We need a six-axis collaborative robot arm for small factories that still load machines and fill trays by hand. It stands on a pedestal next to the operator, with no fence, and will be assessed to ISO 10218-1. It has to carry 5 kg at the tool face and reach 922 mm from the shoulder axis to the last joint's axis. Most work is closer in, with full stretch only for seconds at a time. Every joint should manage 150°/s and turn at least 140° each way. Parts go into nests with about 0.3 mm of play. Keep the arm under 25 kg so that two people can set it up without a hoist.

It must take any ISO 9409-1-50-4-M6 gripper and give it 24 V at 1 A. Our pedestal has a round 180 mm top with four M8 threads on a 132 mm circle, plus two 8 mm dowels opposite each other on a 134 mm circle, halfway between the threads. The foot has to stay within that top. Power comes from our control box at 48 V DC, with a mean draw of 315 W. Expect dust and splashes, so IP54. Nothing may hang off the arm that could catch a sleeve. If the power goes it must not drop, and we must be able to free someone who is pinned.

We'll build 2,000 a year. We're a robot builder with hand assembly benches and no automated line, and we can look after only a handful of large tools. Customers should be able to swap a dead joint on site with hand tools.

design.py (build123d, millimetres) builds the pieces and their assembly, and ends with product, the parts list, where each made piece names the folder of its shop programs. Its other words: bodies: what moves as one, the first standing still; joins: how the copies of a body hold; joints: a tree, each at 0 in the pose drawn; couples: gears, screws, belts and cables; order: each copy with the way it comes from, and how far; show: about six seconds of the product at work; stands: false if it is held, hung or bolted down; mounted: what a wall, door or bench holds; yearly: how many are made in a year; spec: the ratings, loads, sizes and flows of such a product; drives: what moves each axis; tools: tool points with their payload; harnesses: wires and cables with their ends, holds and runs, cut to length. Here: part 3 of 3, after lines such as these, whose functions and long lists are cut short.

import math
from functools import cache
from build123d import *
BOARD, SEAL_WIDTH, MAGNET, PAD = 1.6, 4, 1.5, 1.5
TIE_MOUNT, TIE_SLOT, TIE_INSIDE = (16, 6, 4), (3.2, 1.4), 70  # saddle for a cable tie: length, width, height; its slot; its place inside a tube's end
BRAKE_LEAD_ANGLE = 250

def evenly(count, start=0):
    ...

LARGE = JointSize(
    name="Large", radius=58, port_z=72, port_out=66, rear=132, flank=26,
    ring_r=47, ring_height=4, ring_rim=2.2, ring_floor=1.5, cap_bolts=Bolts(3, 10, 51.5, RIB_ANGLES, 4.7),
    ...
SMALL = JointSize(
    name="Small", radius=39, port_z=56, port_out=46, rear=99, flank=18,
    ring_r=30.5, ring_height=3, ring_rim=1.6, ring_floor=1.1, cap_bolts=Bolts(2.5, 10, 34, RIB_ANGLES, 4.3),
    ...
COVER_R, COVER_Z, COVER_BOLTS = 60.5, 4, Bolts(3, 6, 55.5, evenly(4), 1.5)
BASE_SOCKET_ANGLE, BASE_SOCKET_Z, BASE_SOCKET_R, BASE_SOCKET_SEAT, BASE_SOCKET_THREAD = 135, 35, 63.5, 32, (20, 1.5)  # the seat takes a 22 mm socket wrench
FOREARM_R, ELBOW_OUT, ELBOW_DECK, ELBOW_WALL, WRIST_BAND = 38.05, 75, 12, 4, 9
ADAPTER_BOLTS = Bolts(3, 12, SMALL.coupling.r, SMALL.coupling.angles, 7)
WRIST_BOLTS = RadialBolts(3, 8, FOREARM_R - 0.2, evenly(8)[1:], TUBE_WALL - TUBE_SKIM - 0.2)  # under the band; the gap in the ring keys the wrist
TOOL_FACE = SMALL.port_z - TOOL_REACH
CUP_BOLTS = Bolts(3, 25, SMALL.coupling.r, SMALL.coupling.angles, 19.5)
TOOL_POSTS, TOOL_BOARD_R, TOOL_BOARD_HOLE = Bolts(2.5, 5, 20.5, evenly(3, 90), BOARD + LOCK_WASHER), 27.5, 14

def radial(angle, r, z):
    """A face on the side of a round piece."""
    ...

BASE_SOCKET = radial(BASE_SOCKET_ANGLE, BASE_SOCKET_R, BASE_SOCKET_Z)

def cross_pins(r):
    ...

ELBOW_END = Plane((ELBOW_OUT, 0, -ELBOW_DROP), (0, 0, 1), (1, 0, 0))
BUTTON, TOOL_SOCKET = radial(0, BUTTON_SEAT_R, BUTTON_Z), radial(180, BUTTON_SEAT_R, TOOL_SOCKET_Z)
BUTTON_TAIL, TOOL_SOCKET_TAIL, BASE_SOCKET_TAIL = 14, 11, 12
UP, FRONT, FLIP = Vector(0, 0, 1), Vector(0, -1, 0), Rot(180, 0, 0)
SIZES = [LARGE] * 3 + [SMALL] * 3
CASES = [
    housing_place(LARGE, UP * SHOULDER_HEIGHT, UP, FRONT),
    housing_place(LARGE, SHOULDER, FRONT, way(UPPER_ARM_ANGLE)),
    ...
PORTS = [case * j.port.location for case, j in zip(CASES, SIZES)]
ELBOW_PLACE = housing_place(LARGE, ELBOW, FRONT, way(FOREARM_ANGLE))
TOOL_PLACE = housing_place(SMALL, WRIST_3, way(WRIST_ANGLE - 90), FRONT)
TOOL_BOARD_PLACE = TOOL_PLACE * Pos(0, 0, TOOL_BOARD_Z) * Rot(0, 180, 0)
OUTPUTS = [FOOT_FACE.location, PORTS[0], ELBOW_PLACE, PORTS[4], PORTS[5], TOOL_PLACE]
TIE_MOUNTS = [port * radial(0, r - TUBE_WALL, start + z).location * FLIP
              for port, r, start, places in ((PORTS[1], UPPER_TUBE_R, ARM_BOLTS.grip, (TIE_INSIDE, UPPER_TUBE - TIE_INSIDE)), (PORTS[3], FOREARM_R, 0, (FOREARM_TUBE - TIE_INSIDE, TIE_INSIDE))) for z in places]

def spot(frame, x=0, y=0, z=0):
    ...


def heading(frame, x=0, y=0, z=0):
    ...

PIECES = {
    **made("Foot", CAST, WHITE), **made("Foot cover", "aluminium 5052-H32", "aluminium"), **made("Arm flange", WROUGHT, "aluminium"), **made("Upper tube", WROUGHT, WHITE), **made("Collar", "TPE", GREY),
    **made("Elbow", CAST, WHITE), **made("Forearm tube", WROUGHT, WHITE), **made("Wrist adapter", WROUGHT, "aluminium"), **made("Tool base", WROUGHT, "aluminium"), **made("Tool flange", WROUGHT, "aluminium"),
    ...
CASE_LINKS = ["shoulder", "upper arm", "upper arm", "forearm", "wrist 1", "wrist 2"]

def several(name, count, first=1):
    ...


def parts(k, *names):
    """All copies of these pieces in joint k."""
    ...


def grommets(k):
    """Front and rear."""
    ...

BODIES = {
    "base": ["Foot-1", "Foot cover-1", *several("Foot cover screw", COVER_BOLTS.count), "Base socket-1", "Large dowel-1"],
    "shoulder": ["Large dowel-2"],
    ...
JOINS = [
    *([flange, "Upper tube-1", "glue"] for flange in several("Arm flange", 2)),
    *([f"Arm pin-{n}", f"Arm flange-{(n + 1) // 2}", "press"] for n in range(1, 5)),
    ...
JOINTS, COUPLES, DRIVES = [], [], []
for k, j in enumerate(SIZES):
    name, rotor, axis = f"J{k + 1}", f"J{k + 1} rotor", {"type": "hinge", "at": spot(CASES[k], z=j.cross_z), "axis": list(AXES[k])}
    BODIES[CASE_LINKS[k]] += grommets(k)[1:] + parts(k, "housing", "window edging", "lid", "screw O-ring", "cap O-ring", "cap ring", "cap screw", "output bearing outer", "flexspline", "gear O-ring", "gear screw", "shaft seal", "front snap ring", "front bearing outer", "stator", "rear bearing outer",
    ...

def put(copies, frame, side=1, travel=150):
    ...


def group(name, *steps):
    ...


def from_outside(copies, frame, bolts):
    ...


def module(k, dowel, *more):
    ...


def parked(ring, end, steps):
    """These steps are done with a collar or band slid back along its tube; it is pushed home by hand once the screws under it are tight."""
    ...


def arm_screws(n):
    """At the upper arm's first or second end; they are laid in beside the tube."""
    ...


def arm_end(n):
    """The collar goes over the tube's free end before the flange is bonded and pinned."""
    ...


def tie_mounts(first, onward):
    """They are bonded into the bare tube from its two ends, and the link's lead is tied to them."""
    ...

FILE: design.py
ORDER = [
    {"put": ["Foot-1"]}, put(["Large dowel-1"], OUTPUTS[0]), put(["Base socket-1"], BASE_SOCKET.location, travel=40),
    module(0, "Large dowel-2"), put(["@J1 module"], CASES[0]),
    module(1, "Large dowel-3"), put(["@J2 module"], CASES[1]),
    group("upper link", {"put": ["Upper tube-1"]}, *tie_mounts(1, PORTS[1]), *arm_end(1), *arm_end(2)),
    put(["@upper link"], PORTS[1]), *arm_screws(1),
    module(2, "Large dowel-4"), put(["@J3 module"], PORTS[1]), *arm_screws(2),
    group("forearm link", {"put": ["Forearm tube-1"]}, *tie_mounts(3, PORTS[3] * FLIP), put(["Elbow-1"], PORTS[3]), put(["Large dowel-5"], ELBOW_PLACE),
          *from_outside(several("Elbow pin", 2), ELBOW_PLACE * ELBOW_END.location, cross_pins(FOREARM_R)), put(["Wrist band-1"], PORTS[3], -1)),
    put(["@forearm link"], CASES[2], -1),
    module(3, "Small dowel-1", put(["Wrist adapter-1"], PORTS[3]), put(several("Adapter screw", ADAPTER_BOLTS.count), PORTS[3])), put(["@J4 module"], PORTS[3], -1),
    *parked("Wrist band-1", PORTS[3], from_outside(several("Wrist screw", WRIST_BOLTS.count), PORTS[3], WRIST_BOLTS)),
    module(4, "Small dowel-2"), put(["@J5 module"], CASES[3], -1),
    module(5, "Small dowel-3"), put(["@J6 module"], CASES[4], -1),
    group("tool base", {"put": ["Tool base-1"]}, put(["Tool dowel-1"], TOOL_PLACE)), put(["@tool base"], CASES[5], -1),
    put(several("Tool standoff", TOOL_POSTS.count), TOOL_PLACE, -1), put(["Tool board-1"], TOOL_PLACE, -1), put(several("Tool board screw", TOOL_POSTS.count), TOOL_PLACE, -1),
    group("tool flange", {"put": ["Tool flange-1"]}, put(["Teach button-1"], TOOL_PLACE * BUTTON.location, travel=30), put(["Tool socket-1"], TOOL_PLACE * TOOL_SOCKET.location, travel=30)),
    put(["@tool flange"], TOOL_PLACE, -1), put(several("Tool flange screw", CUP_BOLTS.count), TOOL_PLACE, -1),
    *(put(parts(k, name), CASES[k], travel=30) for k in range(6) for name in ("screw O-ring", "lid", "cap O-ring", "cap ring", "cap screw")),
    put(["Foot cover-1"], Location(), -1, 20), put(several("Foot cover screw", COVER_BOLTS.count), Location(), -1, 20),
]

# ---- Wiring
# Supply: the separate control box has a 48 V, 1 kW supply with its minus earthed. The arm takes 315 W in the mean, and up to 20 A for the seconds of a move
# (J2 lifting the full load at full speed: 11 A). All four feeds lie behind one 10 A slow fuse. No mains enters the arm.
#   +48V: the bridges alone, behind the contactor and its braking chopper; 10 A as far as J3, whose board feeds the wrist from its J6 through a 4 A fuse.
#   LOGIC_48V: 1 A (2 A fuse), ahead of the contactor. Each drive board makes 5 V for its encoders and 3.3 V from it, the tool board 24 V, 1.5 A and 3.3 V.
#   BRAKE_FEED: 48 V, 0.75 A (1 A fuse) for the six brakes. TORQUE_ON: 48 V, 2 mA, for the gate drivers' enable.
# Stop: each channel alone takes the torque off. One opens the contactor; the other drops TORQUE_ON, which shuts every gate driver through an AND gate, whatever its controller does.
# Either cuts BRAKE_FEED. Each board reports all three lines, so a welded contact shows. Encoders, CAN and the tool's supply and outputs stay on.
# Rescue: with both channels open, a hold-to-run key on the box restores BRAKE_FEED alone, and one brake at a time is opened over CAN while the arm is held. Without the box,
# a 48 V pack goes on the base socket's BRAKE_FEED, a joint's cap comes off by its four screws, and the release button SW1 opens that brake with no controller.
# Each joint: motor on the drive board's J3 (DRV8323 and six MOSFETs), brake on J5 (0.5 A fuse, low-side switch, diode and 33 V suppressor across the coil), both encoders on J4. The port lead is on J1;
# the shaft lead is on J2, J6 and J7, whose plugs pass the cable tube one by one, the largest first. No two sockets of a board are alike. An earth wire joins every board's post, and so every link.
# Tool: the socket is on the tool board's J2 (2 A fuse), the teach button and its light on J3; the bus ends there in 120 ohms.
SIGNALS = ["BRAKE_FEED", "CAN_H", "CAN_L", "TORQUE_ON"]
BUS = {LARGE: ["+48V", "+48V", "GND", "GND", "EARTH", "LOGIC_48V", *SIGNALS], SMALL: ["+48V", "GND", "LOGIC_48V", "EARTH", *SIGNALS]}  # as far as J3, and beyond
BUS_FUSE = {LARGE: 10, SMALL: 4}
CAN_PAIR = "twisted pair (120 ohm, lay 15)"  # bought twisted, without a jacket, so that it bears the joints' twist as its wires do
BUS_WIRES = {"+48V": ("AWG20", "red", 5), "GND": ("AWG20", "black", 5), "EARTH": ("AWG20", "green-yellow", 0), "LOGIC_48V": ("AWG24", "brown", 1), "BRAKE_FEED": ("AWG26", "orange", 0.75),
             "CAN_H": (f"AWG26 {CAN_PAIR}", "white", 0.05), "CAN_L": (f"AWG26 {CAN_PAIR}", "blue", 0.05), "TORQUE_ON": ("AWG26", "violet", 0.01)}
BUNDLE_R = {LARGE: 2.2, SMALL: 1.9}
SHAFT_PLUGS = [{"J2": (6, 21), "J7": (4, 19)}] * 2 + [{"J6": (4, 20), "J7": (4, 19)}] + [{"J2": (2, 14), "J6": (2, 17), "J7": (4, 13)}] * 3  # pins, and length to the rear grommet
SHAFT_LENGTH, TAILS = {LARGE: 135, SMALL: 94}, [65, 65, 65, 40, 40, 40]  # between the grommets, and beyond the front one
PORT_LENGTHS = {LARGE: (37, 45), SMALL: (17, 25)}  # from the drive board to the tie, and on to the plug
PORT_PLUG = {LARGE: (57, -32), SMALL: (37, -13)}  # where the mated pair lies, beside the next joint's hub
LINK_LENGTHS = {LARGE: (120, 141, 120), SMALL: (140, 136, 102)}  # to the first tie, between the ties, and beyond
LEAD_LENGTHS = {LARGE: (62, 55, 25), SMALL: (50, 38, 20)}  # motor, brake, encoders
LEAD_SIDES = {LARGE: (7, -13), SMALL: (0, -6)}  # where the motor's and the brake's leads pass the boards, between two key ways
BASE_LEAD, FOOT_PLUG = 25, 45  # from the base socket to its plug, and that plug's place behind the socket's seat
TOOL_LEAD = 75
ENCODER_WIRES = {"+5V": "red", "GND": "black", "SCK": "yellow", "MOSI": "green", "MISO": "blue", "CS_MOTOR": "white", "CS_OUTPUT": "grey"}
TOOL_WIRES = {"AI": "white", "AO": "brown", "DI1": "green", "DI0": "yellow", "TOOL_24V": "grey", "DO1": "pink", "DO0": "blue", "GND": "red"}
BUTTON_WIRES = {"GND": "black", "TEACH": "white", "GREEN": "green", "BLUE": "blue"}


def plug(k, ref, **more):
    return {"board": parts(k, "drive board")[0], "ref": ref, **more}


def terminals(copy, by, frame, z, out, **more):
    return {"on": copy, "by": by, "at": spot(frame, z=z), "out": heading(frame, z=out), "row": heading(frame, y=1), **more}


def solder_cups(copy, frame, tail, r, count):
    return terminals(copy, "solder", frame, -tail, -1, pins={str(n): spot(frame * Rot(0, 0, angle), r, 0, -tail) for n, angle in enumerate(evenly(count), 1)})


def beside_boards(j):
    return (j.carrier_r + j.shell_r) / 2 + 0.2


def pins(end, count):
    return [f"{end}.{n}" for n in range(1, count + 1)]


def bus_wires(size, starts=None, fused=False):
    """From the pins starts, or those of end a, to end b."""
    nets = BUS[size]
    return [["WRIST_48V>+48V" if fused and net == "+48V" else net, a, b, "{} PTFE flex {}".format(*BUS_WIRES[net]), BUS_WIRES[net][2]]
            for net, a, b in zip(nets, starts or pins("a", len(nets)), pins("b", len(nets)))]


def plug_pair(size, frame, body, after, first, second):
    """Where two sub-assemblies part: both halves by their names; the first one's wires leave along the frame's Z."""
    return {name: {"by": size.headers["J1"], "body": body, "at": spot(frame), "out": heading(frame, z=side), "row": heading(frame, y=1), "mates": mate, "after": after}
            for name, mate, side in ((first, second, 1), (second, first, -1))}


def port_pair(k, after, mate):
    """Plugged in the open, with the next sub-assembly held off, and then folded into the port."""
    j = SIZES[k]
    return plug_pair(j, CASES[k] * Pos(*PORT_PLUG[j], j.port_z) * Rot(0, 0, 0 if j is LARGE else 90), CASE_LINKS[k], after, f"J{k + 1} port lead.b", mate)


PARTINGS = {
    **plug_pair(LARGE, BASE_SOCKET.offset(-FOOT_PLUG).location, "base", "@J1 module", "Base socket leads.b", "J1 shaft lead.b"),
    **port_pair(0, "@J2 module", "J2 shaft lead.b"), **port_pair(1, "@upper link", "Upper arm lead.a"), **port_pair(2, "@J3 module", "Upper arm lead.b"),
    **plug_pair(SMALL, ELBOW_PLACE * ELBOW_END.offset(10 - ELBOW_OUT).location, "forearm", "@forearm link", "Forearm lead.a", "J3 shaft lead.b"),
    **port_pair(3, "@J4 module", "Forearm lead.b"), **port_pair(4, "@J5 module", "J4 shaft lead.b"), **port_pair(5, "@J6 module", "J5 shaft lead.b"),
    "J6 shaft lead.b": {"board": "Tool board-1", "ref": "J1", "after": "Tool board screw-1"},
}


def led(frame, *points):
    return [spot(frame, *point) for point in points]


TAIL_WAYS = [
    led(BASE_SOCKET.location, (20, 0, -BASE_SOCKET_R - 12), (2, 0, -BASE_SOCKET_R - 14)),
    led(CASES[0], (51, -5, 66), (55, -9, 57), (58, -20, 53), (57, -29, 53)),
    led(ELBOW_PLACE, (-6, 0, -30), (-10, 0, -55)),
    *(led(case, (33, 2, 51), (36, 3, 44), (38, -7, 42)) for case in CASES[4:]),
    led(TOOL_BOARD_PLACE, (-4, 1, 5), (-4, 8, 10), (2, 8, 9)),
]


def shaft_lead(k):
    """From the drive board through the hollow shaft, where the loose high-flex wires twist between two grommets, to a plug beyond the output."""
    j, case, name, plugs, size = SIZES[k], CASES[k], f"J{k + 1} shaft lead", SHAFT_PLUGS[k], LARGE if k < 2 else SMALL
    holds = {hold: {"by": copy, "after": copy, "at": spot(case, z=z + BOARD / 2), "along": heading(case, z=-1)} for hold, copy, z in zip(("front", "rear"), grommets(k), (j.hub_z, j.encoder_z))}
    return {"name": name, "after": parts(k, "encoder board")[0], "holds": holds,
            "ends": {**{ref: plug(k, ref, after=closed(k)) for ref in plugs}, "b": PARTINGS[f"{name}.b"]},
            "runs": [*([ref, length, "rear"] for ref, (_, length) in plugs.items()), ["rear", SHAFT_LENGTH[j], "front"], {"via": ["front", TAILS[k], *TAIL_WAYS[k], "b"], "cover": "twisted"}],
            "wires": bus_wires(size, [start for ref, (count, _) in plugs.items() for start in pins(ref, count)], fused=size is not j)}


def port_lead(k):
    """From the drive board down the wall, where it is tied between two key ways, and out through the edged window; its plug reaches past the port's face."""
    j, case, name = SIZES[k], CASES[k], f"J{k + 1} port lead"
    (inner, outer), x = PORT_LENGTHS[j], math.sqrt(j.shell_r ** 2 - j.tie_y ** 2) - BUNDLE_R[j]
    return {"name": name, "after": parts(k, "window edging")[0], "ends": {"a": plug(k, "J1", after=closed(k)), "b": PARTINGS[f"{name}.b"]},
            "holds": {"tie": {"tie": parts(k, "housing")[0], "at": spot(case, x, j.tie_y, j.tie_z), "along": heading(case, z=-1)}},
            "runs": [["a", inner, "tie", outer, "b"]], "wires": bus_wires(j)}


def link_lead(name, size, first, way_in, way_out):
    """Sleeved, laid into its link on the bench and tied at both ends; its plugs reach out of the link."""
    mounts, (near, span, far) = several("Tie mount", 2, first), LINK_LENGTHS[size]
    holds = {hold: {"tie": copy, "at": spot(place, z=TIE_MOUNT[2] + BUNDLE_R[size] + 0.5), "along": heading(TIE_MOUNTS[first - 1], x=1)} for hold, copy, place in zip(("near", "far"), mounts, TIE_MOUNTS[first - 1:])}
    return {"name": name, "after": mounts[1], "ends": {end: PARTINGS[f"{name}.{end}"] for end in "ab"}, "holds": holds,
            "runs": [{"via": via, "cover": "braid"} for via in (["a", near, *way_in, "near"], ["near", span, "far"], ["far", far, *way_out, "b"])], "wires": bus_wires(size)}


def closed(k):
    return parts(k, "thermal pad")[0]


def joint_harnesses(k):
    j, case, rim = SIZES[k], CASES[k], beside_boards(SIZES[k])
    (motor, brake, encoder), (size, amps) = LEAD_LENGTHS[j], ("AWG18", 7) if j is LARGE else ("AWG22", 2)
    motor_way, brake_way = ([spot(case, x, side * math.sqrt(rim ** 2 - x ** 2), z) for z in (j.drive_top, j.encoder_z - 4)] for x, side in zip(LEAD_SIDES[j], (1, -1)))
    return [
        {"name": f"J{k + 1} motor leads", "after": parts(k, "stator")[0], "ends": {"a": plug(k, "J3", after=closed(k)), "b": terminals(*parts(k, "stator"), "lead", case * Pos(0, j.lead_r) * Rot(0, 0, 90), j.coil_top, 1, pitch=j.lead_slot / 4)},
         "runs": [["a", motor, *motor_way, spot(case, 0, j.lead_r + 1, j.brake_z + 3), "b"]],
         "wires": [[phase, f"a.{n}", f"b.{n}", f"{size} silicone {colour}", amps] for n, (phase, colour) in enumerate(zip("UVW", ("red", "yellow", "black")), 1)]},
        {"name": f"J{k + 1} brake leads", "after": parts(k, "brake")[0], "ends": {"a": plug(k, "J5", after=closed(k)), "b": terminals(*parts(k, "brake"), "lead", case * radial(BRAKE_LEAD_ANGLE, j.brake_r, j.brake_z + 5).location, 0, 1, pitch=1.5)},
         "runs": [["a", brake, *brake_way, "b"]],
         "wires": [["BRAKE_48V", "a.1", "b.1", "AWG26 silicone red", 0.17], ["BRAKE", "a.2", "b.2", "AWG26 silicone blue", 0.17]]},
        {"name": f"J{k + 1} encoder cable", "after": parts(k, "encoder board")[0], "ends": {"a": plug(k, "J4", after=closed(k), keyed="alike from both ends"), "b": {"board": parts(k, "encoder board")[0], "ref": "J1"}},
         "runs": [["a", encoder, spot(case, j.encoder_socket[0], -rim, (j.encoder_z + j.drive_top) / 2), "b"]],
         "wires": [[net, f"a.{n}", f"b.{len(ENCODER_WIRES) + 1 - n}", f"AWG30 silicone {colour}", 0.1] for n, (net, colour) in enumerate(ENCODER_WIRES.items(), 1)]},
    ]


def tool_leads(name, ref, far_end, way, size, wires):
    """Long enough to be plugged before the tool flange is shut."""
    return {"name": name, "after": "Tool board screw-1", "ends": {"a": {"board": "Tool board-1", "ref": ref, "fitted_in_place": True}, "b": far_end}, "runs": [["a", TOOL_LEAD, *(spot(TOOL_PLACE, *point) for point in way), "b"]],
            "wires": [[net, f"a.{n}", f"b.{n}", f"{size} silicone {colour}", 1.5 if "TOOL_24V" in wires and net in ("TOOL_24V", "GND") else 0.1] for n, (net, colour) in enumerate(wires.items(), 1)]}

HARNESSES = [
    {"name": "Base socket leads", "after": "Base socket-1", "ends": {"a": solder_cups("Base socket-1", BASE_SOCKET.location, BASE_SOCKET_TAIL, 5, len(BUS[LARGE])), "b": PARTINGS["Base socket leads.b"]},
     "runs": [["a", BASE_LEAD, "b"]], "wires": bus_wires(LARGE)},
    *(lead(k) for k in range(6) for lead in (shaft_lead, port_lead)),
    link_lead("Upper arm lead", LARGE, 1, led(CASES[1], (59, -28, 50), (68, -10, 46)), led(CASES[2], (68, -10, 46), (59, -28, 50))),
    link_lead("Forearm lead", SMALL, 3, led(ELBOW_PLACE, (45, 20, -70), (80, 12, -50)), led(CASES[3], (58, 0, 40), (43, -9, 41))),
    *(harness for k in range(6) for harness in joint_harnesses(k)),
    tool_leads("Tool socket leads", "J2", solder_cups("Tool socket-1", TOOL_PLACE * TOOL_SOCKET.location, TOOL_SOCKET_TAIL, 2, 8), [(11, -6, -30), (6, -16, -26), (-6, -15, -25), (-14, -3, -25)], "AWG26", TOOL_WIRES),
    tool_leads("Button leads", "J3", solder_cups("Teach button-1", TOOL_PLACE * BUTTON.location, BUTTON_TAIL, 3, 4), [(-10, 14, -26), (-2, 22, -25), (8, 18, -26), (13, 8, -28)], "AWG28", BUTTON_WIRES),
]

product = {
    "name": "Six-axis collaborative robot arm, 5 kg, 922 mm",
    "yearly": 2000,
    "pieces": PIECES, "bodies": BODIES, "joins": JOINS, "joints": JOINTS, "couples": COUPLES, "drives": DRIVES, "order": ORDER, "harnesses": HARNESSES,
    "tools": [{"on": "Tool flange-1", "at": spot(TOOL_PLACE, z=TOOL_FACE), "payload_kg": 5}],
    "stands": False, "mounted": ["Foot-1"],
    "show": [
        {"move": {"J1": -20, "J2": 85, "J3": -25, "J4": -10}, "seconds": 1.4},
        {"move": {"J2": 100, "J3": -22, "J4": -28}, "seconds": 0.7},
        {"move": {"J2": 60, "J3": -30, "J4": 20, "J5": 60, "J6": 45}, "seconds": 0.9},
        {"move": {"J1": 160, "J5": 0, "J6": 175}, "seconds": 1.5},
        {"move": {"J2": 100, "J3": -22, "J4": -28}, "seconds": 0.8},
        {"move": {"J1": 0, "J2": 0, "J3": 0, "J4": 0, "J6": 0}, "seconds": 1.5},
    ],
    "spec": {"grams": 22000, "loads": [{"on": "Tool flange-1", "newtons": 49}], "volts": 48, "watts": 315, "ip": 54, "mates": [["Tool flange-1", "PCD 50"], ["Foot-1", "PCD 132"]]},
}
